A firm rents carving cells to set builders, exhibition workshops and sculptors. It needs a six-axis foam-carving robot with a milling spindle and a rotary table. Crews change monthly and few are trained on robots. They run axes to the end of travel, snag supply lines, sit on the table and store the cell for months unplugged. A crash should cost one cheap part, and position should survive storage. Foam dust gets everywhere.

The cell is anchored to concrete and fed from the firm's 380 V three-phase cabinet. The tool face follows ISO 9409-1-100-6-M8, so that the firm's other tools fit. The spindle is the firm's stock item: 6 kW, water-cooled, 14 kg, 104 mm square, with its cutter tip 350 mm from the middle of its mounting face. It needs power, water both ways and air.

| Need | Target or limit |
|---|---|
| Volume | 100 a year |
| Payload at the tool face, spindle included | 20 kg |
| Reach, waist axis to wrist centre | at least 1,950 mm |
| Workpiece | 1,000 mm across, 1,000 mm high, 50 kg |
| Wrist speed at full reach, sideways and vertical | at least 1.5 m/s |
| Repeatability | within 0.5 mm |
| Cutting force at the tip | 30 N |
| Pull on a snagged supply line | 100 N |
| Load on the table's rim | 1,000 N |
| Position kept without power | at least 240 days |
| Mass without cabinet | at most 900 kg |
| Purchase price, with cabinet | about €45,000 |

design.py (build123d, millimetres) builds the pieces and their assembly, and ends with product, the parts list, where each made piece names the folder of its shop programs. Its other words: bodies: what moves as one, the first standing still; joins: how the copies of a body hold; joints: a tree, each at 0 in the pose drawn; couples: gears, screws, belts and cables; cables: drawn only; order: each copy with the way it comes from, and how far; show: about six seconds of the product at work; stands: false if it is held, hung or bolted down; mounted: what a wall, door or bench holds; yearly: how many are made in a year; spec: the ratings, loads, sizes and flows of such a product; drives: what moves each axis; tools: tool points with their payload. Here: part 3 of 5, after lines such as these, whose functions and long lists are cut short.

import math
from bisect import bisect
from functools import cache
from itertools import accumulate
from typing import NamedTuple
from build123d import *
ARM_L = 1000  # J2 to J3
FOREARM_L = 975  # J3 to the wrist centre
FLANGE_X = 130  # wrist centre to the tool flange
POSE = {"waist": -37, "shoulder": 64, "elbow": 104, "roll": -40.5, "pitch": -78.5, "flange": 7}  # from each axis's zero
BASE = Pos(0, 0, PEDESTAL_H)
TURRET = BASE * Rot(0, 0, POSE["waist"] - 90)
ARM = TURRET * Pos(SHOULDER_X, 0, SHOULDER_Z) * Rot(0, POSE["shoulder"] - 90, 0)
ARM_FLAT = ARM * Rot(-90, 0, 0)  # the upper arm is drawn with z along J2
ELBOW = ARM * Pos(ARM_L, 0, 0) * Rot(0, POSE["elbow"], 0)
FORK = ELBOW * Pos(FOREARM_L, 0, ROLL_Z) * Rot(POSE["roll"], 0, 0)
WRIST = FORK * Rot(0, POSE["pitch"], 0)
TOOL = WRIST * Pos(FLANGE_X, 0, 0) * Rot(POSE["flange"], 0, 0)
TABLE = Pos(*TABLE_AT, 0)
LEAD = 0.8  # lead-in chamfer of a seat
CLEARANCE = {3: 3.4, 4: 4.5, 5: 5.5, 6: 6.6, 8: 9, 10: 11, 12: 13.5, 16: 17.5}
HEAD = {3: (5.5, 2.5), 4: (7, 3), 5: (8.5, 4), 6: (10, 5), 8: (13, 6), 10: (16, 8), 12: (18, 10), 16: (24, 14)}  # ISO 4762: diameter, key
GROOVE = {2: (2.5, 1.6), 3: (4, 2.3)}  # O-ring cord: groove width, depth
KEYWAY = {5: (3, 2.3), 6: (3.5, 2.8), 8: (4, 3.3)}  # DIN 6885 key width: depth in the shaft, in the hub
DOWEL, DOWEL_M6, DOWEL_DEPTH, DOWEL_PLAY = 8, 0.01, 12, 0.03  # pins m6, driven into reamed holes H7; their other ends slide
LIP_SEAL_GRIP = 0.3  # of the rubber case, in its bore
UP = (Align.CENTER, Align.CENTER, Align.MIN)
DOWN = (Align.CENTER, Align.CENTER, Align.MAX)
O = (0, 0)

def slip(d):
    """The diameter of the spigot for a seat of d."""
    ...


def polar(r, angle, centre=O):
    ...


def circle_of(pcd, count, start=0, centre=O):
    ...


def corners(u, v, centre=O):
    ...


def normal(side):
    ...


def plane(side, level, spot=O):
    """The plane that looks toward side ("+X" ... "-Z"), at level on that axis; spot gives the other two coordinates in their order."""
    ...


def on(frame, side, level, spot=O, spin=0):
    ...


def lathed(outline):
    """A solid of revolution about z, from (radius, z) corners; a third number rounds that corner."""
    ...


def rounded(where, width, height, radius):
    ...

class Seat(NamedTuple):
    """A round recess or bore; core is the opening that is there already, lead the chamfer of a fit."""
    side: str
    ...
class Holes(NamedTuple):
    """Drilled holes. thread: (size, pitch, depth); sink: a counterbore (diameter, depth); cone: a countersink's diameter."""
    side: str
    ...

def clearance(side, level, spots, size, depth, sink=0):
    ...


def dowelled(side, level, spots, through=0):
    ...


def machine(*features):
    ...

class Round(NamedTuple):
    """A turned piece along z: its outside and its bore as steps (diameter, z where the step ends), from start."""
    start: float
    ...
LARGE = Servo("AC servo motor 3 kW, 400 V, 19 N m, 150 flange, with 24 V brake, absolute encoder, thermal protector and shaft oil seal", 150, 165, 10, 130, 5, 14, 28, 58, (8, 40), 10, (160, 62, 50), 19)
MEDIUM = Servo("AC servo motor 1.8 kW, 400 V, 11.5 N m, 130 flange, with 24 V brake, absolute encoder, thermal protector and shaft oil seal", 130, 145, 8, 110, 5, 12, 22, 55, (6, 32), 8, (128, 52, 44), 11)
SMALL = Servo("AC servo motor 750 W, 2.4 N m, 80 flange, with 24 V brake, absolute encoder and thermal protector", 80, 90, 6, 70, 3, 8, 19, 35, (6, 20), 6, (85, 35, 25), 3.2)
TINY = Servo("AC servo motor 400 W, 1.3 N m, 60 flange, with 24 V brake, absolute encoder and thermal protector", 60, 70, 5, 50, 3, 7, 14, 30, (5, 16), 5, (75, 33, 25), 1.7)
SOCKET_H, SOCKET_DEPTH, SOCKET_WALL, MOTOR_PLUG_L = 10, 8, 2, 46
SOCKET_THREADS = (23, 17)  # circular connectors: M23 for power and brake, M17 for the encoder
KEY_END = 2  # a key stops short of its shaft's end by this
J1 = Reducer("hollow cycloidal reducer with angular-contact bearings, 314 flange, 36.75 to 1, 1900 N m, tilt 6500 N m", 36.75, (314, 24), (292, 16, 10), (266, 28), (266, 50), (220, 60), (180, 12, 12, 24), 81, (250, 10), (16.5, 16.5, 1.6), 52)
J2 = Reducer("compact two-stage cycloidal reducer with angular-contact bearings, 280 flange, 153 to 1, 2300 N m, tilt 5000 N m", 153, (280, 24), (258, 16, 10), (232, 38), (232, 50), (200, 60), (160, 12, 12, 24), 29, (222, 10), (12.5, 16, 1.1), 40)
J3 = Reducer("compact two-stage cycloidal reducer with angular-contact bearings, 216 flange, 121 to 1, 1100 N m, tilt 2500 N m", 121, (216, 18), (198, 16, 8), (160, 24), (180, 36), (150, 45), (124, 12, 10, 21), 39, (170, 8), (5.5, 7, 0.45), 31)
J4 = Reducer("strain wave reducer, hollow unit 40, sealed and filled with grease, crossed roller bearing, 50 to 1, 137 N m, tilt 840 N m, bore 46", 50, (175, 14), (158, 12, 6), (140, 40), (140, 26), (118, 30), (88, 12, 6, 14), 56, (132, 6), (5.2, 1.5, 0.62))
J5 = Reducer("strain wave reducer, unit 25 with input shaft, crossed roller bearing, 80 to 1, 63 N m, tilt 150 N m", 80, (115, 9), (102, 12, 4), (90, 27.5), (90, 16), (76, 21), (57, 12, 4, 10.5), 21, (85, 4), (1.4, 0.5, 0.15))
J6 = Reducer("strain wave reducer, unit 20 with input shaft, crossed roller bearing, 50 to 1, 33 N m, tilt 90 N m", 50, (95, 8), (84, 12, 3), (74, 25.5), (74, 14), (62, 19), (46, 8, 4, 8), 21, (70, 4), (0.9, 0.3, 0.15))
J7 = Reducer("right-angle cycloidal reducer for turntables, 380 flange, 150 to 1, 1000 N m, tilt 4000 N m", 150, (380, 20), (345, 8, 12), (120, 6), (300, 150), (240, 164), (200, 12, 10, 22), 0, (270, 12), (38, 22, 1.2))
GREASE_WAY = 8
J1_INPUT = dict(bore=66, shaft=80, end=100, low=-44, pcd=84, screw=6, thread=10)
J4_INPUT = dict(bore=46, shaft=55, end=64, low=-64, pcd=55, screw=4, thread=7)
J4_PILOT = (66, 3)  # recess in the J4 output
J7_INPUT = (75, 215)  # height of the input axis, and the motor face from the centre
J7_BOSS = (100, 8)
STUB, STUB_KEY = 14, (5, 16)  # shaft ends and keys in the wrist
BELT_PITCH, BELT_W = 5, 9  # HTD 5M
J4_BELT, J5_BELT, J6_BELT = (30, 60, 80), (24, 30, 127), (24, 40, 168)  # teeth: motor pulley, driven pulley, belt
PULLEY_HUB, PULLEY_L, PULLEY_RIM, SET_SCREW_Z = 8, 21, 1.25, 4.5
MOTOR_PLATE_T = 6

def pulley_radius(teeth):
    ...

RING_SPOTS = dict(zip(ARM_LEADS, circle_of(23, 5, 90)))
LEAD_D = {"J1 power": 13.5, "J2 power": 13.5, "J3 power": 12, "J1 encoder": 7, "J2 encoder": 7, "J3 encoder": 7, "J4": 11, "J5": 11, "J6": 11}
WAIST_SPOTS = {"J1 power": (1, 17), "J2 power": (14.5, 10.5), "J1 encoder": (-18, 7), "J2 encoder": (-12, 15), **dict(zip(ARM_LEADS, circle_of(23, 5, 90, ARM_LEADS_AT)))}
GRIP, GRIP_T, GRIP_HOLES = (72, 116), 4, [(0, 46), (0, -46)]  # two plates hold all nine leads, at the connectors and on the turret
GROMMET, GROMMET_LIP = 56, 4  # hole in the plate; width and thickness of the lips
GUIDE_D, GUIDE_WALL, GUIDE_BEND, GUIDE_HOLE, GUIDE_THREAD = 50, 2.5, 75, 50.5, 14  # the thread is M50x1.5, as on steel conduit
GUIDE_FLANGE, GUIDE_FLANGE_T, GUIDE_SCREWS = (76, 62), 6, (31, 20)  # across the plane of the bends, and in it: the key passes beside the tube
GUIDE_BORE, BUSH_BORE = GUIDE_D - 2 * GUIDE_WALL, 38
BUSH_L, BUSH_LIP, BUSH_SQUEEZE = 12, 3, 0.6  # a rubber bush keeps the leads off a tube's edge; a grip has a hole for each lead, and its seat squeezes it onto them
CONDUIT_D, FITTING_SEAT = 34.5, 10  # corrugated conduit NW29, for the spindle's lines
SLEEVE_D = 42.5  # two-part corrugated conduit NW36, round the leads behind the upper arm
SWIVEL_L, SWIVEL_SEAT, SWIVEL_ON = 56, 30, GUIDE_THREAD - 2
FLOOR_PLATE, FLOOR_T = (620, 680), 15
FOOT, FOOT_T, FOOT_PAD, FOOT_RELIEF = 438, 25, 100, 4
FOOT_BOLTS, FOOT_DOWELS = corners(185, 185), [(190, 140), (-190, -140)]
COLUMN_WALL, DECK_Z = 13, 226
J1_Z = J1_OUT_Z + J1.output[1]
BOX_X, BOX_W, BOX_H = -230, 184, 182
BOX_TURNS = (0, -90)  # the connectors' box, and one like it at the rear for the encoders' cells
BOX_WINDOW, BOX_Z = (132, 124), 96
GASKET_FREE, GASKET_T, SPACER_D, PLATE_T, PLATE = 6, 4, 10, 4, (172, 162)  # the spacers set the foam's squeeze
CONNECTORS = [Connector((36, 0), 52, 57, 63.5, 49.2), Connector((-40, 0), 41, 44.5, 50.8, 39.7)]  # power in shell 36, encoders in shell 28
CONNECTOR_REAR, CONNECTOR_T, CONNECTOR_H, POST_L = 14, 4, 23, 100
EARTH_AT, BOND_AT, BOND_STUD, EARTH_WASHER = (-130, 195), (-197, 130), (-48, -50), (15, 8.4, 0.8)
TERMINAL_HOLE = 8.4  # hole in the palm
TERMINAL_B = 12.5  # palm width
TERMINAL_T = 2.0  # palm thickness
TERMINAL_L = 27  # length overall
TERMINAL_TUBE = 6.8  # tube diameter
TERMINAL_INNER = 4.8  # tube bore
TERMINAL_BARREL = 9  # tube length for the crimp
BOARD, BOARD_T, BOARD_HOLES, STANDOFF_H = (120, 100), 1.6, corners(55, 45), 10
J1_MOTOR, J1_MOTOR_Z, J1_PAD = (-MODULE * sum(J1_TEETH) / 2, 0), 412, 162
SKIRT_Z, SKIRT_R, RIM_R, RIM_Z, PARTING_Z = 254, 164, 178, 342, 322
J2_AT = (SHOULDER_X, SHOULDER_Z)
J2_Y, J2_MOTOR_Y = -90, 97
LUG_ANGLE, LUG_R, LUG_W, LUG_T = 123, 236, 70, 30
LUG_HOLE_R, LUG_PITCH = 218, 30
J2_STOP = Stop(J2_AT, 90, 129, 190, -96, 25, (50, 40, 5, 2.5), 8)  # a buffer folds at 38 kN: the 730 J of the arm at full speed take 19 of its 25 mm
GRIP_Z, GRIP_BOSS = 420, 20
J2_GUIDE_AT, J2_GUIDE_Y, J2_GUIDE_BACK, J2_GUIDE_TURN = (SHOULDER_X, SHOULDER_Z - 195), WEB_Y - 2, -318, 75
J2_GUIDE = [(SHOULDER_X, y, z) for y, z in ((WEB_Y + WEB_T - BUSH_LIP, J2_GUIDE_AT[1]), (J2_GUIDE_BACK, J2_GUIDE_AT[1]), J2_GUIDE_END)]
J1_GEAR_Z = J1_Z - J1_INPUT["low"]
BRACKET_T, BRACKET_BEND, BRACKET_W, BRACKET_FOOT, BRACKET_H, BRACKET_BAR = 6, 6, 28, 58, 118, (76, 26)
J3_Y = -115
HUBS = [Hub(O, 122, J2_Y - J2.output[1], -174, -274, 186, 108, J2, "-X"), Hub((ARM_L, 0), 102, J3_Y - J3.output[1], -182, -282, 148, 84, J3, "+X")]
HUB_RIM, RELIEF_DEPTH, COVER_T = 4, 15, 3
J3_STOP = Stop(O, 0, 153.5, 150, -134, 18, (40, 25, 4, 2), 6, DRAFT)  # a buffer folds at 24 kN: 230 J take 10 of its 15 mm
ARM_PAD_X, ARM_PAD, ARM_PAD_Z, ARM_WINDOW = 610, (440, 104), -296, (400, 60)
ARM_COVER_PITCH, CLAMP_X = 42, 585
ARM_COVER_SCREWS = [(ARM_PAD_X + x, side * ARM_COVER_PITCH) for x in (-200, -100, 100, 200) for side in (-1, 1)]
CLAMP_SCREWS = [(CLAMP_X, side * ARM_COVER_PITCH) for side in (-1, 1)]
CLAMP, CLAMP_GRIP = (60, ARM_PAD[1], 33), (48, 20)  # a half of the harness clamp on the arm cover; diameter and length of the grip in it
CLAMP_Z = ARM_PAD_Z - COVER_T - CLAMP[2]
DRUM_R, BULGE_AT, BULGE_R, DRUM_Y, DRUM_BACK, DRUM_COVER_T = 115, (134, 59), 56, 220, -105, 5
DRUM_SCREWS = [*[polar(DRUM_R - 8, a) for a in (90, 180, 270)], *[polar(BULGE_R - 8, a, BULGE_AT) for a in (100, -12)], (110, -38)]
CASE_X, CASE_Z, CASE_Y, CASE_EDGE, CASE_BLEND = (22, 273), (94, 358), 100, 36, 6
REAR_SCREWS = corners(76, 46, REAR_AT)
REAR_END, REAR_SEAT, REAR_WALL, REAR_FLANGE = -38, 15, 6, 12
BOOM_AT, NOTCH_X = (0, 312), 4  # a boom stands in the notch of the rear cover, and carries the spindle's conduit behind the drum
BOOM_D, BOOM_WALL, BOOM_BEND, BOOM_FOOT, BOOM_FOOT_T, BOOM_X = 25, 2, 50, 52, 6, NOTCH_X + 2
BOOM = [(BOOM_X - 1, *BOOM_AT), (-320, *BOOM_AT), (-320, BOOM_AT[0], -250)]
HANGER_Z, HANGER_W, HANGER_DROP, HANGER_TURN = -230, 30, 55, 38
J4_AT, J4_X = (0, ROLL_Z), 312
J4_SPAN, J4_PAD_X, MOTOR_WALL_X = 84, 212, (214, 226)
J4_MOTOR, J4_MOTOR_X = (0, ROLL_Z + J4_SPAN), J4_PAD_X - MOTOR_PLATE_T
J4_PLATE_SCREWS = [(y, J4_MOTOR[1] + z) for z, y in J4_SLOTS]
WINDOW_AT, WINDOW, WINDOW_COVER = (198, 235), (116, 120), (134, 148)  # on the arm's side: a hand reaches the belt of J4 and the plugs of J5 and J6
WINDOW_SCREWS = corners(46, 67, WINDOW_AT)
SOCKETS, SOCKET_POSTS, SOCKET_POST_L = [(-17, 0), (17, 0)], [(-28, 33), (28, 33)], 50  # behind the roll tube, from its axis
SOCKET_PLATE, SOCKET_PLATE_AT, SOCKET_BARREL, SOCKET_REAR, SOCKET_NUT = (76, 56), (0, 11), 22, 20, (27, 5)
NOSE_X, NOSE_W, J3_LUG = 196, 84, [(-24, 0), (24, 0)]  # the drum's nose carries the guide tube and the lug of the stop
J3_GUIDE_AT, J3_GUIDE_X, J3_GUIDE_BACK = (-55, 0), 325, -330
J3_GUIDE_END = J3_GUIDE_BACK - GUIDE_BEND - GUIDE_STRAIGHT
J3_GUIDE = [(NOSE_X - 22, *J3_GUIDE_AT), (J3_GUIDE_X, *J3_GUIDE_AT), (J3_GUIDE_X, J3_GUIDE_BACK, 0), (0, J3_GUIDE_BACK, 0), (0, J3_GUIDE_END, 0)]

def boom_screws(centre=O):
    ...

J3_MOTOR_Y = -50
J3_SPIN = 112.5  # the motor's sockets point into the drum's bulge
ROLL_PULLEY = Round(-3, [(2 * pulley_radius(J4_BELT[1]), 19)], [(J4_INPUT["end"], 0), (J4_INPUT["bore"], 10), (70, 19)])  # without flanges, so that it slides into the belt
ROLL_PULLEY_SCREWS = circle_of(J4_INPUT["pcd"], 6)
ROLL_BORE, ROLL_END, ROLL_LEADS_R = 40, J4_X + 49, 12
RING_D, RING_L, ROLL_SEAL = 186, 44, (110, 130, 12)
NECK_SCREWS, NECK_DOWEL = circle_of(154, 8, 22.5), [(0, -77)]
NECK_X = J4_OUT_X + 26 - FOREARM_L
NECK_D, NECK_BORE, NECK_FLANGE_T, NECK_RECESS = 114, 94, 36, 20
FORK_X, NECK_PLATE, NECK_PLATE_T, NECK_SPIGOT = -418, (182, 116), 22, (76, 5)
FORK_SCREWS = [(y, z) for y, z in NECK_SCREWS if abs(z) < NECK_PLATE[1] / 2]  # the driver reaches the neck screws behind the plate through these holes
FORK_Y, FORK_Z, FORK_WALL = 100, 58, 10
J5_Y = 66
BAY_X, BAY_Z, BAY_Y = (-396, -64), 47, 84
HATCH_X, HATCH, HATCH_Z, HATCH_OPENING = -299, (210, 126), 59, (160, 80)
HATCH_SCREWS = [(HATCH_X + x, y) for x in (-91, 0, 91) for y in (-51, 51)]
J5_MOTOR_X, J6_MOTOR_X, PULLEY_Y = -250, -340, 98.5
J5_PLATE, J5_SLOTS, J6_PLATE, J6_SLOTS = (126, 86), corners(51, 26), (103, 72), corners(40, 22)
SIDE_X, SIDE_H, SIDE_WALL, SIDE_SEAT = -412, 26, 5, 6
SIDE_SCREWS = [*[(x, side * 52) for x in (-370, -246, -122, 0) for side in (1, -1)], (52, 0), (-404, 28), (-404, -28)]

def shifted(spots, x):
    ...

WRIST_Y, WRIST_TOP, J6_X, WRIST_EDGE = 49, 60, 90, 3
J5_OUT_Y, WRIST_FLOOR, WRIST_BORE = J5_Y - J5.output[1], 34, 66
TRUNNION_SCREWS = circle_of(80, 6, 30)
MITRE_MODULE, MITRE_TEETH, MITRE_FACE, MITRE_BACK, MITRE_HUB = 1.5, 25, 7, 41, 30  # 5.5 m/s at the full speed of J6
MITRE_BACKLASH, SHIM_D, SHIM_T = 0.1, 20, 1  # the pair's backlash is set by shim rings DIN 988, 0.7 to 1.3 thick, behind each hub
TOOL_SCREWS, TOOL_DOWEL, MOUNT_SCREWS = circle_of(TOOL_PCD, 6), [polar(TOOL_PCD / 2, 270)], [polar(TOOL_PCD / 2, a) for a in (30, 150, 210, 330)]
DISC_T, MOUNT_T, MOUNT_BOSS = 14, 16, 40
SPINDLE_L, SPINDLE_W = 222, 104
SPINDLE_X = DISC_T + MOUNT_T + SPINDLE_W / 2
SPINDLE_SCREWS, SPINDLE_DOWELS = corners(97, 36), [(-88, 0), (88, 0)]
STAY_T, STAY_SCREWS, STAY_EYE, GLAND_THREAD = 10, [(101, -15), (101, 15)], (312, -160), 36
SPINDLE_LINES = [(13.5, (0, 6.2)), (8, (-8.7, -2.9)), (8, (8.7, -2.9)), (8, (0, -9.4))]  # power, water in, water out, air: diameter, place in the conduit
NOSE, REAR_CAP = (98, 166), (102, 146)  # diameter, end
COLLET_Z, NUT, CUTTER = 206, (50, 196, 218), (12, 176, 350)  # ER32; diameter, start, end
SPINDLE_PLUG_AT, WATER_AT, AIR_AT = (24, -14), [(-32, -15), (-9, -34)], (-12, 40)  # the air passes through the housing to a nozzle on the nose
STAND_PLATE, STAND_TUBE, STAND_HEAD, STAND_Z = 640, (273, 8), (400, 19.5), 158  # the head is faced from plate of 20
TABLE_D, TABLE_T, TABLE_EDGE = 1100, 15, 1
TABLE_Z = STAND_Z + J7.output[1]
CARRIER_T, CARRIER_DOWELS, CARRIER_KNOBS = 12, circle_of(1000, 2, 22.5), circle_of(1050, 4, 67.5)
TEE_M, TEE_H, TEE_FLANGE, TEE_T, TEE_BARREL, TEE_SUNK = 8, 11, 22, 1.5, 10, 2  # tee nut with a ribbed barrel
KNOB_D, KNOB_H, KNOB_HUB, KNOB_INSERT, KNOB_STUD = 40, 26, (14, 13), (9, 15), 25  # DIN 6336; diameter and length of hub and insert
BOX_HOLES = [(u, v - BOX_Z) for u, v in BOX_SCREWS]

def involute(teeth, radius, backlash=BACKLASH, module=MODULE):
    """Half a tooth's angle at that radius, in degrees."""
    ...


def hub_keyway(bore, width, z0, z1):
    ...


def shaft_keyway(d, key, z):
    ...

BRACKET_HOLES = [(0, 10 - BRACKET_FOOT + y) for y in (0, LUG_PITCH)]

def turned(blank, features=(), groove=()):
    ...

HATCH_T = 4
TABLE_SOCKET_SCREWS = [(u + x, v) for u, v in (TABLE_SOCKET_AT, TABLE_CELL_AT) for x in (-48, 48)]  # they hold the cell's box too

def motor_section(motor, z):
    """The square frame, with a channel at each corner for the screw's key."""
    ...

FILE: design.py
def motor_socket(motor, n):
    side, z, thread = motor.frame / 2, motor.sockets()[n], SOCKET_THREADS[n]
    if motor.frame > 100:
        with Locations(plane("-Y", 14 - side, (0, z))):
            Cylinder(thread / 2 + SOCKET_WALL, SOCKET_H + 14, align=UP)
        machine(Seat("-Y", -side - SOCKET_H, (0, z), thread, SOCKET_DEPTH))
    else:  # a low plug, latched on as sold
        with Locations(plane("-Y", -0.3 * motor.frame, (0, z))):
            Box(20, 12, 0.2 * motor.frame - 2, align=UP)


def motor_case(motor):
    length = motor.lengths[0]
    with BuildPart() as case:
        extrude(rounded(Plane.XY, motor.frame, motor.frame, 0.13 * motor.frame), -motor.flange)
        add(Round(0, [(slip(motor.pilot), motor.pilot_h)]).solid())
        extrude(motor_section(motor, -motor.flange), motor.flange - length)
        r, shoulder = 0.28 * motor.frame + 0.5, motor.shaft / 2 + 3.55
        add(lathed([(0, 10), (shoulder, 10), (shoulder, -0.18 * length), (r, -0.18 * length), (r, -0.88 * length), (shoulder, -0.88 * length), (shoulder, -length), (0, -length)]), mode=Mode.SUBTRACT)
        machine(clearance("+Z", 0, motor.holes(), motor.screw, motor.flange))
    return case.part


def motor_rotor(motor):
    stator, brake, _ = motor.lengths
    journal = motor.shaft + 7
    with BuildPart() as rotor:
        add(Round(-stator - brake - 10, [(12, -stator - brake + 2), (journal, -stator - 0.4 * brake), (0.5 * motor.frame, -stator - 0.25 * brake), (journal, -0.87 * stator), (0.56 * motor.frame, -0.19 * stator),
                                         (journal, motor.pilot_h + 1), (motor.shaft - 0.02, motor.shaft_l)]).solid())
        shaft_keyway(motor.shaft, motor.key, motor.shaft_l - KEY_END - motor.key[1] / 2)
        machine(Seat("+Z", motor.shaft_l, O, motor.end_screw, 2.2 * motor.end_screw))
    return rotor.part


def motor_brake(motor):
    stator, brake, _ = motor.lengths
    with BuildPart() as housing:
        extrude(motor_section(motor, -stator), -brake)
        if motor.frame > 100:
            motor_socket(motor, 0)
        r, bore, z0, z1 = 0.25 * motor.frame + 0.5, motor.shaft / 2 + 4, -stator - 0.25 * brake + 0.3, -stator - 0.4 * brake - 0.3
        add(lathed([(0, -stator), (bore, -stator), (bore, z0), (r, z0), (r, z1), (bore, z1), (bore, -stator - brake), (0, -stator - brake)]), mode=Mode.SUBTRACT)
    return housing.part


def motor_encoder(motor):
    stator, brake, length = motor.lengths
    side = motor.frame * (0.84 if motor.frame > 100 else 0.68)
    with BuildPart() as cap:
        extrude(rounded(Plane.XY.offset(-stator - brake), side, side, 0.3 * side), -length)
        fillet(cap.faces().sort_by(Axis.Z)[0].edges(), 0.06 * side)
        motor_socket(motor, 1)
        machine(Seat("+Z", -stator - brake, O, 13, 11))
    return cap.part


def motor_pieces(motor):
    return motor_case(motor), motor_rotor(motor), motor_brake(motor), motor_encoder(motor)


def motor_plug(thread):
    with BuildPart() as plug:
        add(Round(1 - SOCKET_DEPTH, [(thread, 0), (thread + 2 * SOCKET_WALL, 14), (thread + 1, 36), (thread - 6, MOTOR_PLUG_L)], edge=1).solid())
    return plug.part


def parallel_key(width, length):
    with BuildPart() as key:
        with BuildSketch():
            SlotOverall(length, width)
        extrude(amount=min(width, 7))
        chamfer([edge for face in key.faces().filter_by(Axis.Z) for edge in face.edges()], 0.3)
    return key.part


def keyed(place, d, key, z):
    return on(place, "+X", d / 2 - KEYWAY[key[0]][0], (0, z), 90)


def motor_key(place, motor):
    return keyed(place, motor.shaft, motor.key, motor.shaft_l - KEY_END - motor.key[1] / 2) * parallel_key(*motor.key)


# ================================================================ bought: reducers
def reducer_floor(unit):
    """z of the output's inner end."""
    return 6 - unit.spigot[1] if unit in (J1, J2, J3) else 2 if unit is not J7 else J7_INPUT[0] + 22.5


def reducer_case(unit):
    (seal_d, seal_w), top, low = unit.seal, unit.body[1], -unit.spigot[1]
    bore, floor = unit.output[0] / 2 + 0.4, reducer_floor(unit) - 0.3
    inner = {J3: 70.4}.get(unit, bore)
    with BuildPart() as case:
        add(Round(low, [(slip(unit.spigot[0]), 0), (unit.flange[0], unit.flange[1]), (slip(unit.body[0]), top)], edge=LEAD).solid())
        step = [(bore, 8), (inner, 8)] if inner != bore else []
        add(lathed([(0, top), (seal_d / 2, top), (seal_d / 2, top - seal_w), (bore, top - seal_w), *step, (inner, floor), (0, floor)]), mode=Mode.SUBTRACT)
        if unit is J7:
            height, reach = J7_INPUT
            with Locations(plane("+Y", 120, (0, height))):
                Cylinder(50, reach - 120, align=UP)
            extrude(rounded(plane("-Y", reach, (0, height)), LARGE.frame, LARGE.frame, 20), 22)
            machine(Seat("+Y", reach, (0, height), LARGE.pilot, 7, lead=LEAD), Seat("+Y", reach - 7, (0, height), 45, reach - 7),
                    Seat("+Z", floor, O, 45, 14), Holes("+Y", reach, LARGE.holes((0, height)), 10, 22, through=True))
        elif unit is J1:
            machine(Seat("-Z", low, O, unit.bore, floor - low), Holes("-Z", low, circle_of(2 * (unit.grease + GREASE_WAY), 4), GREASE_WAY, floor - low, through=True))
        else:
            machine(Seat("-Z", low, O, 2 * (unit.grease + GREASE_WAY) if unit.grease else unit.bore, floor - low))
        machine(Holes("+Z", unit.flange[1], unit.holes(), unit.bolts[2] if unit is J5 else CLEARANCE[unit.bolts[2]], unit.flange[1], through=True))
    return case.part


def reducer_output(unit):
    d, top = unit.output
    steps = [(140, 8.3)] * (unit is J3) + [(slip(d), top)] + [(J7_BOSS[0], top + J7_BOSS[1])] * (unit is J7)
    bore = [(unit.bore, top - J4_PILOT[1]), (J4_PILOT[0], top)] if unit is J4 else [(unit.bore, top)] if unit in (J1, J2, J3) else ()
    with BuildPart() as output:
        add(Round(reducer_floor(unit), steps, bore).solid())
        if unit in (J5, J6):
            machine(Seat("-Z", reducer_floor(unit), O, unit.bore, 10))
        if unit.grease:
            machine(Seat("+Z", top, (-unit.grease, 0), GREASE_WAY, top - reducer_floor(unit)))
        machine(Holes("+Z", top, unit.output_holes(), *unit.output_bolts[2:], through=True))
    return output.part


def hollow_input(unit, size):
    with BuildPart() as shaft:
        add(Round(size["low"], [(slip(size["end"]), -unit.spigot[1] - 0.4), (size["shaft"], unit.output[1] - 8)], [(size["bore"], unit.output[1] - 8)]).solid())
        machine(Holes("-Z", size["low"], circle_of(size["pcd"], 6), size["screw"], size["thread"], through=True))
    return shaft.part


def input_gear(motor, sleeve, stem, length):
    start, end = motor.pilot_h + 3, motor.shaft_l + 12
    with BuildPart() as gear:
        add(Round(start, [(sleeve, end), (stem, length)] if stem < sleeve else [(sleeve, length)]).solid())
        machine(Seat("-Z", start, O, motor.shaft, motor.shaft_l - start, lead=LEAD), clearance("+Z", length, [O], motor.end_screw, length - motor.shaft_l))
        hub_keyway(motor.shaft, motor.key[0], start, motor.shaft_l)
    return gear.part


def stub_input(unit, shoulder, end, key_z):
    with BuildPart() as shaft:
        add(Round(-end, [(STUB - 0.02, -shoulder), (20, 11)]).solid())
        shaft_keyway(STUB, STUB_KEY, -key_z)
    return shaft.part


def lip_seal(d, outer, width):
    r, h = d / 2, (outer + LIP_SEAL_GRIP - d) / 2
    with BuildPart() as seal:
        add(lathed([(r + a * h, b * width) for a, b in [(0.9, 0), (1, 0.1), (1, 0.9), (0.9, 1), (0.3, 1), (0.25, 0.7), (0, 0.3), (0.25, 0.05), (0.4, 0.1), (0.45, 0.7), (0.75, 0.7), (0.75, 0)]]))
    return seal.part


def reducer_seal(place, unit):
    return place * Pos(0, 0, unit.body[1] - unit.seal[1]) * lip_seal(slip(unit.output[0]), *unit.seal)


def o_ring(frame, groove):
    with BuildPart() as ring:
        Torus((groove.bore + groove.cord) / 2, groove.cord / 2)
    return on(frame, groove.side, groove.level, groove.spot) * Pos(0, 0, -GROOVE[groove.cord][1] / 2) * ring.part


# ================================================================ bought: belts, gears, bearings
def pulley_grooves(teeth, phase, z):
    with BuildSketch() as groove:
        Polygon((0.3, 1.65), (-2.16, 1.53), (-2.16, -1.53), (0.3, -1.65), align=None)
        fillet(groove.vertices().sort_by(Axis.X)[:2], 1.45)
    with BuildSketch(Plane.XY.offset(z)) as grooves:
        with PolarLocations(pulley_radius(teeth), teeth, phase):
            add(groove.sketch)
    return grooves.sketch


def pulley(teeth, bore, key, phase):
    r = pulley_radius(teeth)
    with BuildPart() as part:
        add(Round(0, [(bore + 13, PULLEY_HUB), (2 * r + 5, PULLEY_HUB + PULLEY_RIM), (2 * r, PULLEY_L - PULLEY_RIM), (2 * r + 5, PULLEY_L)], [(bore, PULLEY_L)], 0.3).solid())
        extrude(pulley_grooves(teeth, phase, PULLEY_HUB + PULLEY_RIM), PULLEY_L - PULLEY_HUB - 2 * PULLEY_RIM, mode=Mode.SUBTRACT)
        hub_keyway(bore, key, 0, PULLEY_L)
        with Locations(plane("+Y", 0, (0, SET_SCREW_Z))):
            Cylinder(2, 20, align=UP, mode=Mode.SUBTRACT)
    return part.part


def roll_pulley(phase):
    with BuildPart() as part:
        add(ROLL_PULLEY.solid())
        extrude(pulley_grooves(J4_BELT[1], phase, ROLL_PULLEY.start), ROLL_PULLEY.outside[0][1] - ROLL_PULLEY.start, mode=Mode.SUBTRACT)
        machine(clearance("+Z", 10, ROLL_PULLEY_SCREWS, J4_INPUT["screw"], 10))
    return part.part


def belt(teeth, span):
    """Round a pulley at the origin and one at x = span."""
    r1, r2 = [n * BELT_PITCH / (2 * math.pi) for n in teeth[:2]]
    a = math.asin((r1 - r2) / span)
    run, wrap = span * math.cos(a), r2 * (math.pi - 2 * a)

    def point(s, h):
        if s < run:
            return (r1 + h) * math.sin(a) + s * math.cos(a), (r1 + h) * math.cos(a) - s * math.sin(a)
        if s < run + wrap:
            return polar(r2 + h, math.degrees(math.pi / 2 - a - (s - run) / r2), (span, 0))
        if (s := s - run - wrap) < run:
            return span + (r2 + h) * math.sin(a) - s * math.cos(a), -(r2 + h) * math.cos(a) - s * math.sin(a)
        return polar(r1 + h, math.degrees(a - math.pi / 2 - (s - run) / r1))

    tooth = [(-1.5, -0.5), (-0.8, -2.3), (0.8, -2.3), (1.5, -0.5)]
    top1, top2 = point(0, 1.17), point(run, 1.17)
    with BuildPart() as band:
        with BuildSketch():
            with BuildLine():
                Line(top1, top2)
                ThreePointArc(top2, (span + r2 + 1.17, 0), (top2[0], -top2[1]))
                Line((top2[0], -top2[1]), (top1[0], -top1[1]))
                ThreePointArc((top1[0], -top1[1]), (-r1 - 1.17, 0), top1)
            make_face()
            Polygon(*[point((k + 0.5) * BELT_PITCH + u, h) for k in range(teeth[2]) for u, h in tooth][::-1], align=None, mode=Mode.SUBTRACT)
        extrude(amount=BELT_W / 2, both=True)
    return band.part


def make_mitre_gear():
    """Its cone's apex is the origin, and it has a tooth on +x."""
    m = MITRE_MODULE
    pitch, s = m * MITRE_TEETH / 2, math.sqrt(0.5)
    cone, virtual = pitch / s, MITRE_TEETH / s
    toe = 1 - MITRE_FACE / cone
    heel = lambda h: (pitch + h * s, pitch - h * s)
    flank = [(h, (cone + h) * math.radians(involute(virtual, cone + h, MITRE_BACKLASH / 2, m))) for h in [k * m for k in (-1.45, -0.75, 0, 0.5, 0.95)]]
    tooth = [(heel(h)[0], side * w, heel(h)[1]) for side in (1, -1) for h, w in flank[::side]]
    with BuildPart() as one:
        loft([Face(Wire.make_polygon([Vector(p) * k for p in tooth])) for k in (toe + 0.004, 0.996)], ruled=True)
    with BuildPart() as gear:
        root, under = heel(-1.25 * m), heel(-3 * m)
        add(lathed([(STUB / 2, under[1] * toe), (under[0] * toe, under[1] * toe), (root[0] * toe, root[1] * toe), root, under, (MITRE_HUB / 2, under[1]), (MITRE_HUB / 2, MITRE_BACK), (STUB / 2, MITRE_BACK)]))
        with PolarLocations(0, MITRE_TEETH):
            add(one.part)
        hub_keyway(STUB, STUB_KEY[0], 0, MITRE_BACK)
        with Locations(plane("+Y", 0, (0, MITRE_BACK - 6))):
            Cylinder(2, 20, align=UP, mode=Mode.SUBTRACT)
    return gear.part


def make_mitre_shim():
    with BuildPart() as shim:
        with BuildSketch():
            Circle(SHIM_D / 2)
            Circle(STUB / 2, mode=Mode.SUBTRACT)
        extrude(amount=SHIM_T)
    return shim.part


def bearing_rings(size):
    d, outer, width = size
    part = d + 0.32 * (outer - d)
    with BuildPart() as inner:
        add(Round(0, [(part, width)], [(d, width)], 0.3).solid())
    with BuildPart() as ring:
        shield = outer - 0.26 * (outer - d)
        add(Round(0, [(outer, width)], [(shield, 0.5), (part + 0.1, width - 0.5), (shield, width)], 0.2).solid())
    return inner.part, ring.part


def circlip(groove, outer):
    d, _, width = groove
    with BuildPart() as clip:
        with BuildSketch():
            Circle(outer / 2)
            Circle(d / 2, mode=Mode.SUBTRACT)
            Rectangle(outer, 0.1 * d, align=(Align.MIN, Align.CENTER), mode=Mode.SUBTRACT)
        extrude(amount=math.floor(2 * width) / 2)
    return clip.part


# ================================================================ bought: fasteners and fittings
def hexagon_socket(key, z, depth):
    with BuildSketch(Plane.XY.offset(z)) as socket:
        RegularPolygon(key / 2, 6, major_radius=False)
    extrude(socket.sketch, -depth, mode=Mode.SUBTRACT)


@cache
def screw(standard, size, length):
    r, (head, key), tip = size / 2, HEAD[size], min(0.12 * size, 0.6)
    top, key, crown = {"ISO4762": (size, key, [(head / 2, 0), (head / 2, 0.9 * size), (0.45 * head, size)]),
                       "ISO7380": (0.55 * size, 4, [(0.875 * size, 0), (0.875 * size, 0.1 * size), (0.7 * size, 0.38 * size), (0.42 * size, 0.55 * size)]),
                       "ISO10642": (0, 0.62 * size, [(r, -0.62 * size), (1.12 * size, 0)])}[standard]
    with BuildPart() as part:
        add(lathed([(0, -length), (r - tip, -length), (r, tip - length), *[(r, 0)] * (standard != "ISO10642"), *crown, (0, top)]))
        hexagon_socket(key, top, 0.45 * size)
    return part.part


@cache
def grub(size, length):
    with BuildPart() as part:
        add(Round(-length, [(size, 0)]).solid())
        hexagon_socket(size / 2, 0, length / 2)
    return part.part


def sleeve(outer, bore, length, edge=0.3):
    with BuildPart() as part:
        add(Round(0, [(outer, length)], [(bore, length)], edge).solid())
    return part.part


def dowel_pin(length):
    with BuildPart() as pin:
        add(Round(0, [(DOWEL + DOWEL_M6, length)], edge=0.8).solid())
    return pin.part


def make_anchor():
    """What stands above the floor: stud, washer and nut."""
    with BuildPart() as anchor:
        add(Round(0, [(16, FLOOR_T), (34, FLOOR_T + 3), (16, FLOOR_T + 26)]).solid())
        with BuildSketch(Plane.XY.offset(FLOOR_T + 3)):
            RegularPolygon(12, 6, major_radius=False)
        extrude(amount=14)
    return anchor.part


def standoff(size, flats, length, stud):
    with BuildPart() as post:
        with BuildSketch():
            RegularPolygon(flats / 2, 6, major_radius=False)
        extrude(amount=length)
        Cylinder(size / 2, stud, align=DOWN)
        machine(Seat("+Z", length, O, size, 2 * size + 1))
    return post.part


def make_grip_post():
    with BuildPart() as post:
        with BuildSketch():
            RegularPolygon(5, 6, major_radius=False)
        extrude(amount=POST_L)
        machine(Seat("-Z", 0, O, 6, 12), Seat("+Z", POST_L, O, 6, 12))
    return post.part


def panel_connector(connector):
    bore, floor = connector.thread - 7, CONNECTOR_H - 15
    with BuildPart() as socket:
        extrude(rounded(Plane.XY, connector.flange, connector.flange, 5), CONNECTOR_T)
        add(Round(-CONNECTOR_REAR, [(connector.barrel, 1), (connector.thread, CONNECTOR_H)]).solid())
        machine(Seat("+Z", CONNECTOR_H, O, bore, CONNECTOR_H - floor), clearance("+Z", CONNECTOR_T, connector.holes(), 4, CONNECTOR_T))
        with Locations((0, bore / 2 - 0.5, floor)):  # key of the plug
            Box(3, 3, CONNECTOR_H - floor, align=UP)
    return socket.part


def make_terminal_lug():
    end = TERMINAL_L - TERMINAL_B / 2
    with BuildPart() as lug:
        with BuildSketch():
            Circle(TERMINAL_B / 2)
            with Locations((TERMINAL_B / 4, 0)):
                Rectangle(TERMINAL_B / 2 + 0.2, TERMINAL_B)
            Circle(TERMINAL_HOLE / 2, mode=Mode.SUBTRACT)
        extrude(amount=TERMINAL_T)
        with BuildSketch(Plane.YZ.offset(TERMINAL_B / 2)):  # the flat palm opens into the tube
            with Locations((0, TERMINAL_T / 2)):
                RectangleRounded(TERMINAL_B, TERMINAL_T, 0.2 * TERMINAL_T)
        with BuildSketch(Plane.YZ.offset(end - TERMINAL_BARREL)):
            with Locations((0, TERMINAL_TUBE / 2)):
                RectangleRounded(TERMINAL_TUBE, TERMINAL_TUBE, TERMINAL_TUBE / 2 - 0.02)
        loft()
        with BuildSketch(Plane.YZ.offset(end - TERMINAL_BARREL)):
            with Locations((0, TERMINAL_TUBE / 2)):
                Circle(TERMINAL_TUBE / 2)
        extrude(amount=TERMINAL_BARREL)
        with BuildSketch(Plane.YZ.offset(end)):
            with Locations((0, TERMINAL_TUBE / 2)):
                Circle(TERMINAL_INNER / 2)
        extrude(amount=-TERMINAL_BARREL, mode=Mode.SUBTRACT)
        with Locations((end - TERMINAL_BARREL + 1.3, 0, TERMINAL_TUBE)):
            Cylinder(0.8, TERMINAL_TUBE, mode=Mode.SUBTRACT)  # to see that the wire is home
    return lug.part


def make_tee_nut():
    return turned(Round(TEE_T - TEE_H, [(TEE_BARREL + 0.08, 0), (TEE_FLANGE, TEE_T)], [(TEE_M, TEE_T)], 0.3))


def make_star_knob():
    with BuildPart() as knob:
        with BuildSketch(Plane.XY.offset(KNOB_HUB[1])) as star:
            Circle(KNOB_D / 2)
            with PolarLocations(0.56 * KNOB_D, 7):
                Circle(0.15 * KNOB_D, mode=Mode.SUBTRACT)
            fillet(star.vertices(), 0.06 * KNOB_D)
        extrude(amount=KNOB_H - KNOB_HUB[1])
        fillet(knob.faces().sort_by(Axis.Z)[-1].edges(), 0.03 * KNOB_D)
        Cylinder(KNOB_HUB[0] / 2, KNOB_HUB[1], align=UP)
        Cylinder(KNOB_INSERT[0] / 2, KNOB_INSERT[1], align=UP, mode=Mode.SUBTRACT)
    return knob.part


def make_knob_stud():
    with BuildPart() as stud:
        add(lathed([(0, -KNOB_STUD), (TEE_M / 2 - 0.6, -KNOB_STUD), (TEE_M / 2, 0.6 - KNOB_STUD), (TEE_M / 2, 0), (0, 0)]))
        Cylinder(KNOB_INSERT[0] / 2, KNOB_INSERT[1], align=UP)
    return stud.part


def make_swivel_fitting():
    """It draws the lip of a bush or grip onto the end of a guide tube."""
    with BuildPart() as fitting:
        add(Round(0, [(GUIDE_D + 8, SWIVEL_SEAT - 6), (SLEEVE_D + 11, SWIVEL_L)], [(GUIDE_D, SWIVEL_ON + BUSH_LIP), (BUSH_BORE, SWIVEL_SEAT), (SLEEVE_D + 0.5, SWIVEL_L)]).solid())
    return fitting.part


def make_clamp_half():
    """The sleeves end in it from both sides, against the grip."""
    length, width, height = CLAMP
    with BuildPart() as half:
        extrude(rounded(Plane.XY, length, width, 8), height)
        with Locations(plane("+X", 0, (0, height))):
            Cylinder(SLEEVE_D / 2, length, mode=Mode.SUBTRACT)
            Cylinder(CLAMP_GRIP[0] / 2, CLAMP_GRIP[1], mode=Mode.SUBTRACT)
        machine(clearance("+Z", height, shifted(CLAMP_SCREWS, -CLAMP_X), 6, height))
    return half.part


def make_hanger():
    """Its upper ring is clamped on the boom, along z; the lower one, flared at both ends, holds the conduit."""
    r, w = CONDUIT_D / 2, HANGER_W / 2
    lower = Pos(HANGER_DROP, 0, 0) * Rot(-HANGER_TURN, 0, 0)
    with BuildPart() as hanger:
        with Locations(plane("+X", BOOM_D / 2 + 2)):
            Cylinder(8, HANGER_DROP - BOOM_D / 2 - r - 4, align=UP)
        add(sleeve(BOOM_D + 14, BOOM_D, HANGER_W, 1).moved(Pos(0, 0, -w)))
        with Locations(lower):
            add(lathed([(r, -w), (r + 4, -2 * w), (r + 8, -2 * w), (r + 7, -w), (r + 7, w), (r + 8, 2 * w), (r + 4, 2 * w), (r, w)]))
    return hanger.part


def make_boom_cap():
    bore = BOOM_D - 2 * BOOM_WALL
    return turned(Round(-BUSH_L, [(bore + 0.08, 0), (BOOM_D, 4)], edge=1))


def make_gland():
    with BuildPart() as gland:
        add(Round(-9, [(GLAND_THREAD, 1), (GLAND_THREAD + 4, 30)], edge=1.5).solid())
        with BuildSketch():
            RegularPolygon(GLAND_THREAD / 2 + 2.5, 6, major_radius=False)
        extrude(amount=7)
        machine(Seat("+Z", 30, O, CONDUIT_D + 0.5, 30 - FITTING_SEAT), *[Seat("+Z", FITTING_SEAT, spot, d, FITTING_SEAT + 9) for d, spot in SPINDLE_LINES])
    return gland.part


def make_hybrid_socket():
    """Its collar lies on z = 0, and the plug comes from above."""
    top = COVER_T + SOCKET_NUT[1] + 4
    with BuildPart() as socket:
        add(Round(-SOCKET_REAR, [(SOCKET_THREADS[1] + 1, -3), (SOCKET_BARREL + 4, 0), (SOCKET_BARREL, top)]).solid())
        machine(Seat("+Z", top, O, SOCKET_THREADS[1], SOCKET_DEPTH))
    return socket.part


def make_socket_nut():
    with BuildPart() as nut:
        with BuildSketch():
            RegularPolygon(SOCKET_NUT[0] / 2, 6, major_radius=False, rotation=30)
            Circle(SOCKET_BARREL / 2, mode=Mode.SUBTRACT)
        extrude(amount=SOCKET_NUT[1])
    return nut.part


def cord_grip(blank, holes):
    """A rubber block with holes: (place, diameter)."""
    top = blank.outside[-1][1]
    return turned(blank, [Seat("+Z", top, spot, d, top - blank.start) for spot, d in holes])


def tube_grip(bore, holes, lip=BUSH_LIP):
    """It sits in a bore whose end is z = 0."""
    return cord_grip(Round(-BUSH_L, [(bore + BUSH_SQUEEZE, 0), (bore + 3.4, lip)], edge=0.5), holes)


RING_HOLES = [(spot, LEAD_D[name]) for name, spot in RING_SPOTS.items()]


def make_guide_bush():
    return turned(Round(-BUSH_L, [(GUIDE_BORE + BUSH_SQUEEZE, 0), (GUIDE_BORE + 3.4, BUSH_LIP)], [(BUSH_BORE, BUSH_LIP)], 1))


def make_clamp_grip():
    d, length = CLAMP_GRIP
    return cord_grip(Round(-length / 2, [(d + BUSH_SQUEEZE, length / 2)]), RING_HOLES)


def make_harness_grommet():
    """Its groove takes a plate that lies on z = 0."""
    lip = GROMMET + 2 * GROMMET_LIP
    return cord_grip(Round(-GROMMET_LIP, [(lip, 0), (GROMMET, GRIP_T), (lip, GRIP_T + GROMMET_LIP)], edge=1), [(spot, LEAD_D[name]) for name, spot in WAIST_SPOTS.items()])


def make_table_socket():
    with BuildPart() as box:
        extrude(rounded(Plane.XY, 112, 44, 6), 4)
        extrude(rounded(Plane.XY, 80, 44, 6), 46)
        machine(clearance("+Z", 4, [(-48, 0), (48, 0)], 6, 4), *[Seat("+X", 40, (y, 28), d, 6) for y, d in ((-10, 17), (10, 12))], Seat("-X", -40, (0, 18), 6, 6))
    return box.part


def make_table_cell():
    with BuildPart() as box:
        extrude(rounded(Plane.XY, 112, 36, 6), 4)
        extrude(rounded(Plane.XY, 80, 36, 6), 28)
        machine(clearance("+Z", 4, [(-48, 0), (48, 0)], 6, 4), Seat("-X", -40, (0, 18), 6, 6))
    return box.part


def make_floor_plug():
    with BuildPart() as plug:
        extrude(rounded(Plane.XY, 44, 90, 8), 60)
        machine(Seat("-Y", -45, (0, 30), CONDUIT_D + 0.5, 20))  # takes the conduit
    return plug.part


# ================================================================ bought: spindle (z toward the cutter)
SPINDLE_THREADS, HOSES_AT = [(v, u) for u, v in SPINDLE_SCREWS], [*WATER_AT, AIR_AT]


def make_spindle_housing():
    end = SPINDLE_L / 2
    with BuildPart() as housing:
        extrude(rounded(Plane.XY, SPINDLE_W, SPINDLE_W, 4), end, both=True)
        add(Round(-REAR_CAP[1], [(REAR_CAP[0], 0), (NOSE[0], NOSE[1])], edge=3).solid())
        add(Round(-130, [(25.1, -70.5), (51, 70.5), (40.1, NOSE[1] + 1)], edge=0.01).solid(), mode=Mode.SUBTRACT)
        add(lathed([(31, -75), (34, -75), (34, 75), (31, 75)]), mode=Mode.SUBTRACT)  # water jacket
        machine(Holes("-X", -SPINDLE_W / 2, SPINDLE_THREADS, 8, 17, through=True), Seat("-Z", -REAR_CAP[1], SPINDLE_PLUG_AT, 32, 10),
                *[Seat("-Z", -REAR_CAP[1], spot, 10, 9) for spot in HOSES_AT], *[Seat("-Z", 9 - REAR_CAP[1], spot, 6, 66) for spot in WATER_AT],
                Seat("+Z", NOSE[1], AIR_AT, 10, 9), Seat("+Z", NOSE[1], AIR_AT, 5, NOSE[1] + REAR_CAP[1]),
                dowelled("-X", -SPINDLE_W / 2, [(v, u) for u, v in SPINDLE_DOWELS]))
    return housing.part


def make_spindle_shaft():
    with BuildPart() as shaft:
        add(Round(-129, [(25, -70), (50, 70), (40, COLLET_Z)]).solid())
        add(lathed([(0, COLLET_Z), (16, COLLET_Z), (11.8, COLLET_Z - 30), (11.8, COLLET_Z - 36), (0, COLLET_Z - 36)]), mode=Mode.SUBTRACT)  # ER32 taper, 8 degrees
    return shaft.part


def make_collet():
    with BuildPart() as collet:
        add(lathed([(CUTTER[0] / 2, COLLET_Z - 30), (11.8, COLLET_Z - 30), (16, COLLET_Z), (16, COLLET_Z + 4), (12, COLLET_Z + 10), (CUTTER[0] / 2, COLLET_Z + 10)]))
        for z, start in ((COLLET_Z - 36, 0), (COLLET_Z - 24, 30)):  # slit in turn from either end
            with Locations((0, 0, z)):
                with PolarLocations(10, 6, start):
                    Box(14, 0.8, 40, align=UP, mode=Mode.SUBTRACT)
    return collet.part


def make_collet_nut():
    d, start, end = NUT
    with BuildPart() as nut:
        add(lathed([(20, start), (d / 2, start), (d / 2, end - 8), (16, end), (10.7, end), (16, COLLET_Z + 4), (20, COLLET_Z + 4)]))
        with Locations((0, 0, start)):
            with PolarLocations(d / 2, 6):  # for the hook spanner
                Box(5, 6, 12, align=UP, mode=Mode.SUBTRACT)
    return nut.part

def make_cutter():
    d, start, end = CUTTER
    with BuildPart() as cutter:
        add(lathed([(0, start), (d / 2, start), (d / 2, end, d / 2 - 0.3), (0, end)]))
        with Locations((0, 0, end - 70)):
            with Locations((3.5, 3.5), (-3.5, -3.5)):  # two straight flutes
                Box(6, 6, 72, align=UP, mode=Mode.SUBTRACT)
    return cutter.part


def make_spindle_plug():
    with BuildPart() as plug:
        add(Round(-9, [(32, 0), (40, 34), (36, 56), (28, 66)], edge=1.5).solid())
    return plug.part


def make_spindle_plug_nut():
    with BuildPart() as nut:
        add(lathed([(14, 56), (19, 56), (19, 86, 7), (7, 86), (7, 67), (14, 67)]))
    return nut.part


def make_hose_fitting():
    with BuildPart() as fitting:
        add(Round(-8, [(10, 0), (15, 10), (13, 20)], [(6, 8), (8.2, 20)]).solid())
    return fitting.part


def make_air_nozzle():
    with BuildPart() as nozzle:
        add(Round(-8, [(10, 0), (14, 8), (9, 20)], [(5, 14), (2, 20)]).solid())
    return nozzle.part


# ================================================================ where the units stand
J1_CASE, J1_OUTPUT, J1_DRIVE = on(TURRET, "-Z", J1_Z), on(BASE, "-Z", J1_Z), on(TURRET, "-Z", J1_MOTOR_Z, J1_MOTOR)
J2_CASE, J2_OUTPUT, J2_DRIVE = on(TURRET, "-Y", J2_Y, J2_AT), on(ARM, "-Y", J2_Y), on(TURRET, "-Y", J2_MOTOR_Y, J2_AT)
J3_CASE, J3_OUTPUT, J3_DRIVE = on(ELBOW, "-Y", J3_Y), on(ARM, "-Y", J3_Y, (ARM_L, 0)), on(ELBOW, "-Y", J3_MOTOR_Y, O, J3_SPIN)
J4_CASE, J4_OUTPUT, J4_DRIVE = on(ELBOW, "+X", J4_X, J4_AT), on(FORK, "+X", J4_X - FOREARM_L), on(ELBOW, "+X", J4_MOTOR_X, J4_MOTOR, -90)
J5_CASE, J5_OUTPUT, J5_DRIVE = on(FORK, "-Y", J5_Y), on(WRIST, "-Y", J5_Y), on(FORK, "+Y", BAY_Y, (J5_MOTOR_X, 0), -90)
J6_CASE, J6_OUTPUT, J6_DRIVE = on(WRIST, "+X", J6_X), on(TOOL, "+X", J6_X - FLANGE_X), on(FORK, "-Y", -BAY_Y, (J6_MOTOR_X, 0), -90)
J7_CASE, J7_DRIVE = on(TABLE, "+Z", STAND_Z), on(TABLE, "-Y", J7_INPUT[1], (0, STAND_Z + J7_INPUT[0]), 90)
CONNECTOR_PLATE, BATTERY_COVER = BOX_COVERS = [on(BASE * Rot(0, 0, turn), "-X", BOX_X - GASKET_T, (0, BOX_Z), 180) for turn in BOX_TURNS]
BOARD_PLACE = on(BATTERY_COVER, "-Z", -STANDOFF_H)
GRIPS = [on(CONNECTOR_PLATE, "-Z", -POST_L), on(TURRET, "+Z", GRIP_Z)]
EARTH_WASHERS = [on(BASE, "+Z", FOOT_T, EARTH_AT), on(BASE, "+Z", FOOT_T, BOND_AT, 180), on(CONNECTOR_PLATE, "+Z", PLATE_T, BOND_STUD, 180)]
EARTH_SEAT, *TERMINALS = [place * Pos(0, 0, EARTH_WASHER[2]) for place in EARTH_WASHERS]
ADAPTER = on(ELBOW, "+Y", J3_Y, O, -J3_SPIN)
WAIST_GEAR, J4_PULLEY = on(TURRET, "+Z", J1_GEAR_Z), on(ELBOW, "-X", J4_X + J4_INPUT["low"], J4_AT)
BRACKET = TURRET * Location((0, 0, PARTING_Z + LUG_T), (0, 0, LUG_ANGLE)) * Pos(LUG_HOLE_R, -BRACKET_HOLES[0][1] - LUG_PITCH / 2, 0)
INPUT_L = {"J2": J2_MOTOR_Y - J2_Y + 11, "J3": J3_MOTOR_Y - J3_Y + 20, "J7": 200}
GUIDE_FLANGES = [on(TURRET, "-Y", J2_GUIDE_Y, J2_GUIDE_AT), on(ELBOW, "+X", NOSE_X, J3_GUIDE_AT, 90)]
GUIDE_MOUTHS = [TURRET * Location(J2_GUIDE[-1], (90 - J2_GUIDE_TURN, 0, 0)), on(ELBOW, "-Y", J3_GUIDE_END)]
SWIVELS = [(body, mouth * Pos(0, 0, -SWIVEL_ON)) for body, mouth in zip(("turret", "elbow"), GUIDE_MOUTHS)]
GUIDE_BUSHES = [("turret", on(TURRET, "+Y", J2_GUIDE[0][1], J2_GUIDE_AT)), ("elbow", GUIDE_MOUTHS[1])]
GRIP_SPINS = (-171, -166, 180)  # the grips are turned as the leads come to them
GUIDE_GRIPS = [("turret", GUIDE_MOUTHS[0] * Rot(0, 0, GRIP_SPINS[0])), ("elbow", on(ELBOW, "-X", J3_GUIDE[0][0], J3_GUIDE_AT, GRIP_SPINS[2]))]
CLAMP_HALVES = [on(ARM_FLAT, side, CLAMP_Z - normal(side).Z * CLAMP[2], (CLAMP_X, 0)) for side in ("-Z", "+Z")]
CLAMP_MIDDLE = on(ARM_FLAT, "+X", CLAMP_X, (0, CLAMP_Z), GRIP_SPINS[1])
ROLL_GRIPS = [("elbow", on(ELBOW, "-X", MOTOR_WALL_X[0], J4_AT)), ("elbow", on(ELBOW, "+X", ROLL_END, J4_AT))]
NECK_GRIP = on(FORK, "+X", FORK_X + NECK_SPIGOT[1])
SOCKET_PLACE = on(ELBOW, "-X", MOTOR_WALL_X[0] - SOCKET_POST_L, J4_AT, 180)
HYBRID_PLUGS = [("elbow", on(SOCKET_PLACE, "+Z", COVER_T + SOCKET_NUT[1] + 4, spot)) for spot in SOCKETS]
BOOM_PLACE, HANGER = on(ELBOW, "-X", BOOM_X, BOOM_AT), ELBOW * Pos(BOOM[-1][0], BOOM[-1][1], HANGER_Z)
HANGER_RING = HANGER * Pos(HANGER_DROP, 0, 0) * Rot(-HANGER_TURN, 0, 0)
WINDOW_PLACE = on(ELBOW, "-Y", -CASE_Y, WINDOW_AT)
J2_BUFFERS, J3_BUFFERS = [TURRET * seat for seat in J2_STOP.seats()], [ELBOW * seat for seat in J3_STOP.seats()]
J5_PLATE_PLACE, J6_PLATE_PLACE = on(FORK, "+Y", BAY_Y, (J5_MOTOR_X, 0)), on(FORK, "-Y", -BAY_Y, (J6_MOTOR_X, 0))
J5_INPUT, J5_PULLEY = on(FORK, "-Y", J5_Y), on(FORK, "+Y", PULLEY_Y)
CROSS, TRUNNION_PLACE, J6_INPUT = on(FORK, "-Y", 0, O, 180), on(WRIST, "-Y", 0), on(WRIST, "+X", 0, O, 180 - POSE["pitch"])
J4_MOTOR_PULLEY, J5_MOTOR_PULLEY, J6_MOTOR_PULLEY = [drive * Pos(0, 0, PULLEY_Y - BAY_Y) for drive in (J4_DRIVE, J5_DRIVE, J6_DRIVE)]
J6_PULLEY = CROSS * Pos(0, 0, PULLEY_Y)
BELT_Y = PULLEY_Y + (PULLEY_HUB + PULLEY_L) / 2
SIDES = [on(FORK, "+Y", FORK_Y), on(FORK, "-Y", -FORK_Y)]
FACE = on(TOOL, "+X", 0)
GLAND = on(FACE, "-Z", DISC_T - STAY_T, STAY_EYE)
SPINDLE = on(TOOL, "-Y", 0, (SPINDLE_X, 0))
SPINDLE_PLUG = on(SPINDLE, "-Z", -REAR_CAP[1], SPINDLE_PLUG_AT)
KNOBS = [("table", on(TABLE, "-Z", TABLE_Z, spot)) for spot in CARRIER_KNOBS]
FLOOR_PLUG = Location((-1600, 290, 0), (0, 0, 98))


class Screws(NamedTuple):
    """Screws of one joint: their heads bear on that plane of the frame, and look toward side."""
    body: str
    size: int
    length: int
    frame: Location
    side: str
    level: float
    spots: list
    standard: str = "ISO4762"
    painted: bool = False


# Cap screws are class 12.9 and go in with thread-locker; the earth screws have serrated washers instead, which bite into bare metal.
# Joint faces that have no O-ring get flange sealant.
SCREWS = {
    "Foot screw": Screws("ground", 16, 45, BASE, "+Z", FOOT_T, FOOT_BOLTS),
    "Connector plate screw": Screws("ground", 6, 16, CONNECTOR_PLATE, "+Z", PLATE_T, BOX_HOLES),
    "Battery cover screw": Screws("ground", 6, 16, BATTERY_COVER, "+Z", PLATE_T, BOX_HOLES),
    "Connector screw": Screws("ground", 4, 8, CONNECTOR_PLATE, "+Z", PLATE_T + CONNECTOR_T, [spot for connector in CONNECTORS for spot in connector.holes(connector.at)]),
    "Post screw": Screws("ground", 6, 12, CONNECTOR_PLATE, "+Z", PLATE_T, GRIP_HOLES),
    "Base grip screw": Screws("ground", 6, 12, GRIPS[0], "+Z", GRIP_T, GRIP_HOLES),
    "Board screw": Screws("ground", 3, 6, BOARD_PLACE, "+Z", BOARD_T, BOARD_HOLES),
    "J1 output screw": Screws("ground", 12, 40, BASE, "-Z", DECK_Z + 2, J1.output_holes()),
    "J1 case screw": Screws("turret", 10, 40, J1_CASE, "+Z", J1.flange[1], J1.holes()),
    "Waist gear screw": Screws("waist gear", 6, 20, WAIST_GEAR, "+Z", 12, circle_of(J1_INPUT["pcd"], 6)),
    "Waist pinion screw": Screws("waist rotor", 10, 20, J1_DRIVE, "+Z", LARGE.shaft_l + 4, [O]),
    "J1 motor screw": Screws("turret", 10, 30, J1_DRIVE, "-Z", -LARGE.flange, LARGE.holes()),
    "J2 case screw": Screws("turret", 10, 40, J2_CASE, "+Z", J2.flange[1], J2.holes(), painted=True),
    "J2 motor screw": Screws("turret", 10, 30, J2_DRIVE, "-Z", -LARGE.flange, LARGE.holes()),
    "J2 input screw": Screws("shoulder rotor", 10, 160, J2_DRIVE, "+Z", INPUT_L["J2"], [O]),
    "J3 input screw": Screws("elbow rotor", 8, 45, J3_DRIVE, "+Z", INPUT_L["J3"], [O]),
    "J7 input screw": Screws("table rotor", 10, 160, J7_DRIVE, "+Z", INPUT_L["J7"], [O]),
    "Bracket screw": Screws("turret", 6, 16, BRACKET, "+Z", BRACKET_T, BRACKET_HOLES, painted=True),
    "Turret grip screw": Screws("turret", 6, 16, GRIPS[1], "+Z", GRIP_T, GRIP_HOLES),
    "Shoulder guide screw": Screws("turret", 6, 16, GUIDE_FLANGES[0], "+Z", GUIDE_FLANGE_T, corners(*GUIDE_SCREWS)),
    "J2 output screw": Screws("upper arm", 12, 45, ARM_FLAT, "-Z", HUBS[0].floor, J2.output_holes()),
    "J3 output screw": Screws("upper arm", 10, 40, ARM_FLAT, "-Z", HUBS[1].floor, J3.output_holes(HUBS[1].at)),
    "Shoulder cover screw": Screws("upper arm", 5, 12, ARM_FLAT, "-Z", HUBS[0].back - COVER_T, HUBS[0].cover_holes(), painted=True),
    "Elbow cover screw": Screws("upper arm", 5, 12, ARM_FLAT, "-Z", HUBS[1].back - COVER_T, HUBS[1].cover_holes(), painted=True),
    "Arm cover screw": Screws("upper arm", 6, 16, ARM_FLAT, "-Z", ARM_PAD_Z - COVER_T, ARM_COVER_SCREWS, painted=True),
    "Clamp screw": Screws("upper arm", 6, 80, ARM_FLAT, "-Z", CLAMP_Z - CLAMP[2], CLAMP_SCREWS),
    "J3 case screw": Screws("elbow", 8, 45, J3_CASE, "+Z", J3.flange[1], J3.holes(), painted=True),
    "J3 motor screw": Screws("elbow", 8, 30, J3_DRIVE, "-Z", -MEDIUM.flange, MEDIUM.holes()),
    "Drum screw": Screws("elbow", 4, 16, ELBOW, "+Y", DRUM_Y + DRUM_COVER_T, DRUM_SCREWS, "ISO10642"),
    "Rear cover screw": Screws("elbow", 6, 20, ELBOW, "-X", REAR_SEAT, REAR_SCREWS),
    "Elbow guide screw": Screws("elbow", 6, 16, GUIDE_FLANGES[1], "+Z", GUIDE_FLANGE_T, corners(*GUIDE_SCREWS)),
    "J4 ring screw": Screws("elbow", 6, 55, J4_CASE, "+Z", RING_L, J4.holes(), painted=True),
    "J4 motor screw": Screws("elbow", 6, 14, J4_DRIVE, "-Z", -SMALL.flange, SMALL.holes()),
    "J4 plate screw": Screws("elbow", 6, 16, ELBOW, "-X", J4_MOTOR_X, J4_PLATE_SCREWS),
    "Roll pulley screw": Screws("roll input", 4, 16, J4_PULLEY, "+Z", 10, ROLL_PULLEY_SCREWS),
    "Socket plate screw": Screws("elbow", 5, 10, SOCKET_PLACE, "+Z", COVER_T, SOCKET_POSTS),
    "Window screw": Screws("elbow", 4, 12, ELBOW, "-Y", -CASE_Y - COVER_T, WINDOW_SCREWS, painted=True),
    "Boom screw": Screws("elbow", 5, 14, BOOM_PLACE, "+Z", BOOM_FOOT_T, boom_screws()),
    "J4 output screw": Screws("forearm", 6, 40, J4_OUTPUT, "+Z", J4.output[1] + 28, J4.output_holes()),
    "Neck screw": Screws("forearm", 8, 35, FORK, "+X", NECK_X + NECK_FLANGE_T, NECK_SCREWS, painted=True),
    "Fork screw": Screws("forearm", 10, 40, FORK, "-X", FORK_X - NECK_PLATE_T, FORK_SCREWS, painted=True),
    "Hatch screw": Screws("forearm", 6, 14, FORK, "+Z", HATCH_Z + HATCH_T, HATCH_SCREWS, "ISO7380", True),
    "Right cover screw": Screws("forearm", 5, 16, SIDES[0], "+Z", SIDE_SEAT, SIDE_SCREWS, painted=True),
    "Left cover screw": Screws("forearm", 5, 16, SIDES[1], "+Z", SIDE_SEAT, SIDE_SCREWS, painted=True),
    "J5 case screw": Screws("forearm", 4, 35, FORK, "+Y", FORK_Y - 7, J5.holes()),
    "J5 motor screw": Screws("forearm", 6, 14, J5_DRIVE, "-Z", -SMALL.flange, SMALL.holes()),
    "J6 motor screw": Screws("forearm", 5, 12, J6_DRIVE, "-Z", -TINY.flange, TINY.holes()),
    "J5 plate screw": Screws("forearm", 6, 16, J5_PLATE_PLACE, "+Z", MOTOR_PLATE_T, J5_SLOTS),
    "J6 plate screw": Screws("forearm", 6, 16, J6_PLATE_PLACE, "+Z", MOTOR_PLATE_T, J6_SLOTS),
    "J5 output screw": Screws("wrist", 4, 20, WRIST, "-Y", WRIST_FLOOR, J5.output_holes()),
    "Trunnion screw": Screws("wrist", 4, 16, TRUNNION_PLACE, "+Z", WRIST_Y + 6, TRUNNION_SCREWS),
    "J6 case screw": Screws("wrist", 3, 16, J6_CASE, "+Z", J6.flange[1], J6.holes()),
    "J6 output screw": Screws("flange", 4, 16, FACE, "+Z", -11, J6.output_holes()),
    "Disc screw": Screws("flange", 8, 20, FACE, "+Z", DISC_T - 9, TOOL_SCREWS),
    "Spindle plate screw": Screws("flange", 8, 20, FACE, "+Z", DISC_T + MOUNT_T - 9, MOUNT_SCREWS),
    "Spindle screw": Screws("flange", 8, 30, FACE, "-Z", DISC_T, SPINDLE_SCREWS),
    "Stay screw": Screws("flange", 8, 25, FACE, "-Z", DISC_T - STAY_T, STAY_SCREWS),
    "J7 case screw": Screws("ground", 12, 35, J7_CASE, "+Z", J7.flange[1], J7.holes()),
    "J7 motor screw": Screws("ground", 10, 30, J7_DRIVE, "-Z", -LARGE.flange, LARGE.holes()),
    "Table screw": Screws("table", 10, 35, TABLE, "+Z", TABLE_Z + TABLE_T, J7.output_holes(), "ISO10642"),
    "Table socket screw": Screws("ground", 6, 16, TABLE, "+Z", FLOOR_T + 4, TABLE_SOCKET_SCREWS),
}
LONE_SCREWS = {  # each on a face of its own: size, length, and the body and place of each
    "Earth screw": (8, 12, [("ground", EARTH_SEAT), *[("ground", place * Pos(0, 0, TERMINAL_T)) for place in TERMINALS]]),
    "Buffer screw": (J2_STOP.screw, 20, [("turret", place * Pos(0, 0, J2_STOP.buffer[2])) for place in J2_BUFFERS]),
    "Elbow buffer screw": (J3_STOP.screw, 16, [("elbow", place * Pos(0, 0, J3_STOP.buffer[2])) for place in J3_BUFFERS]),
}
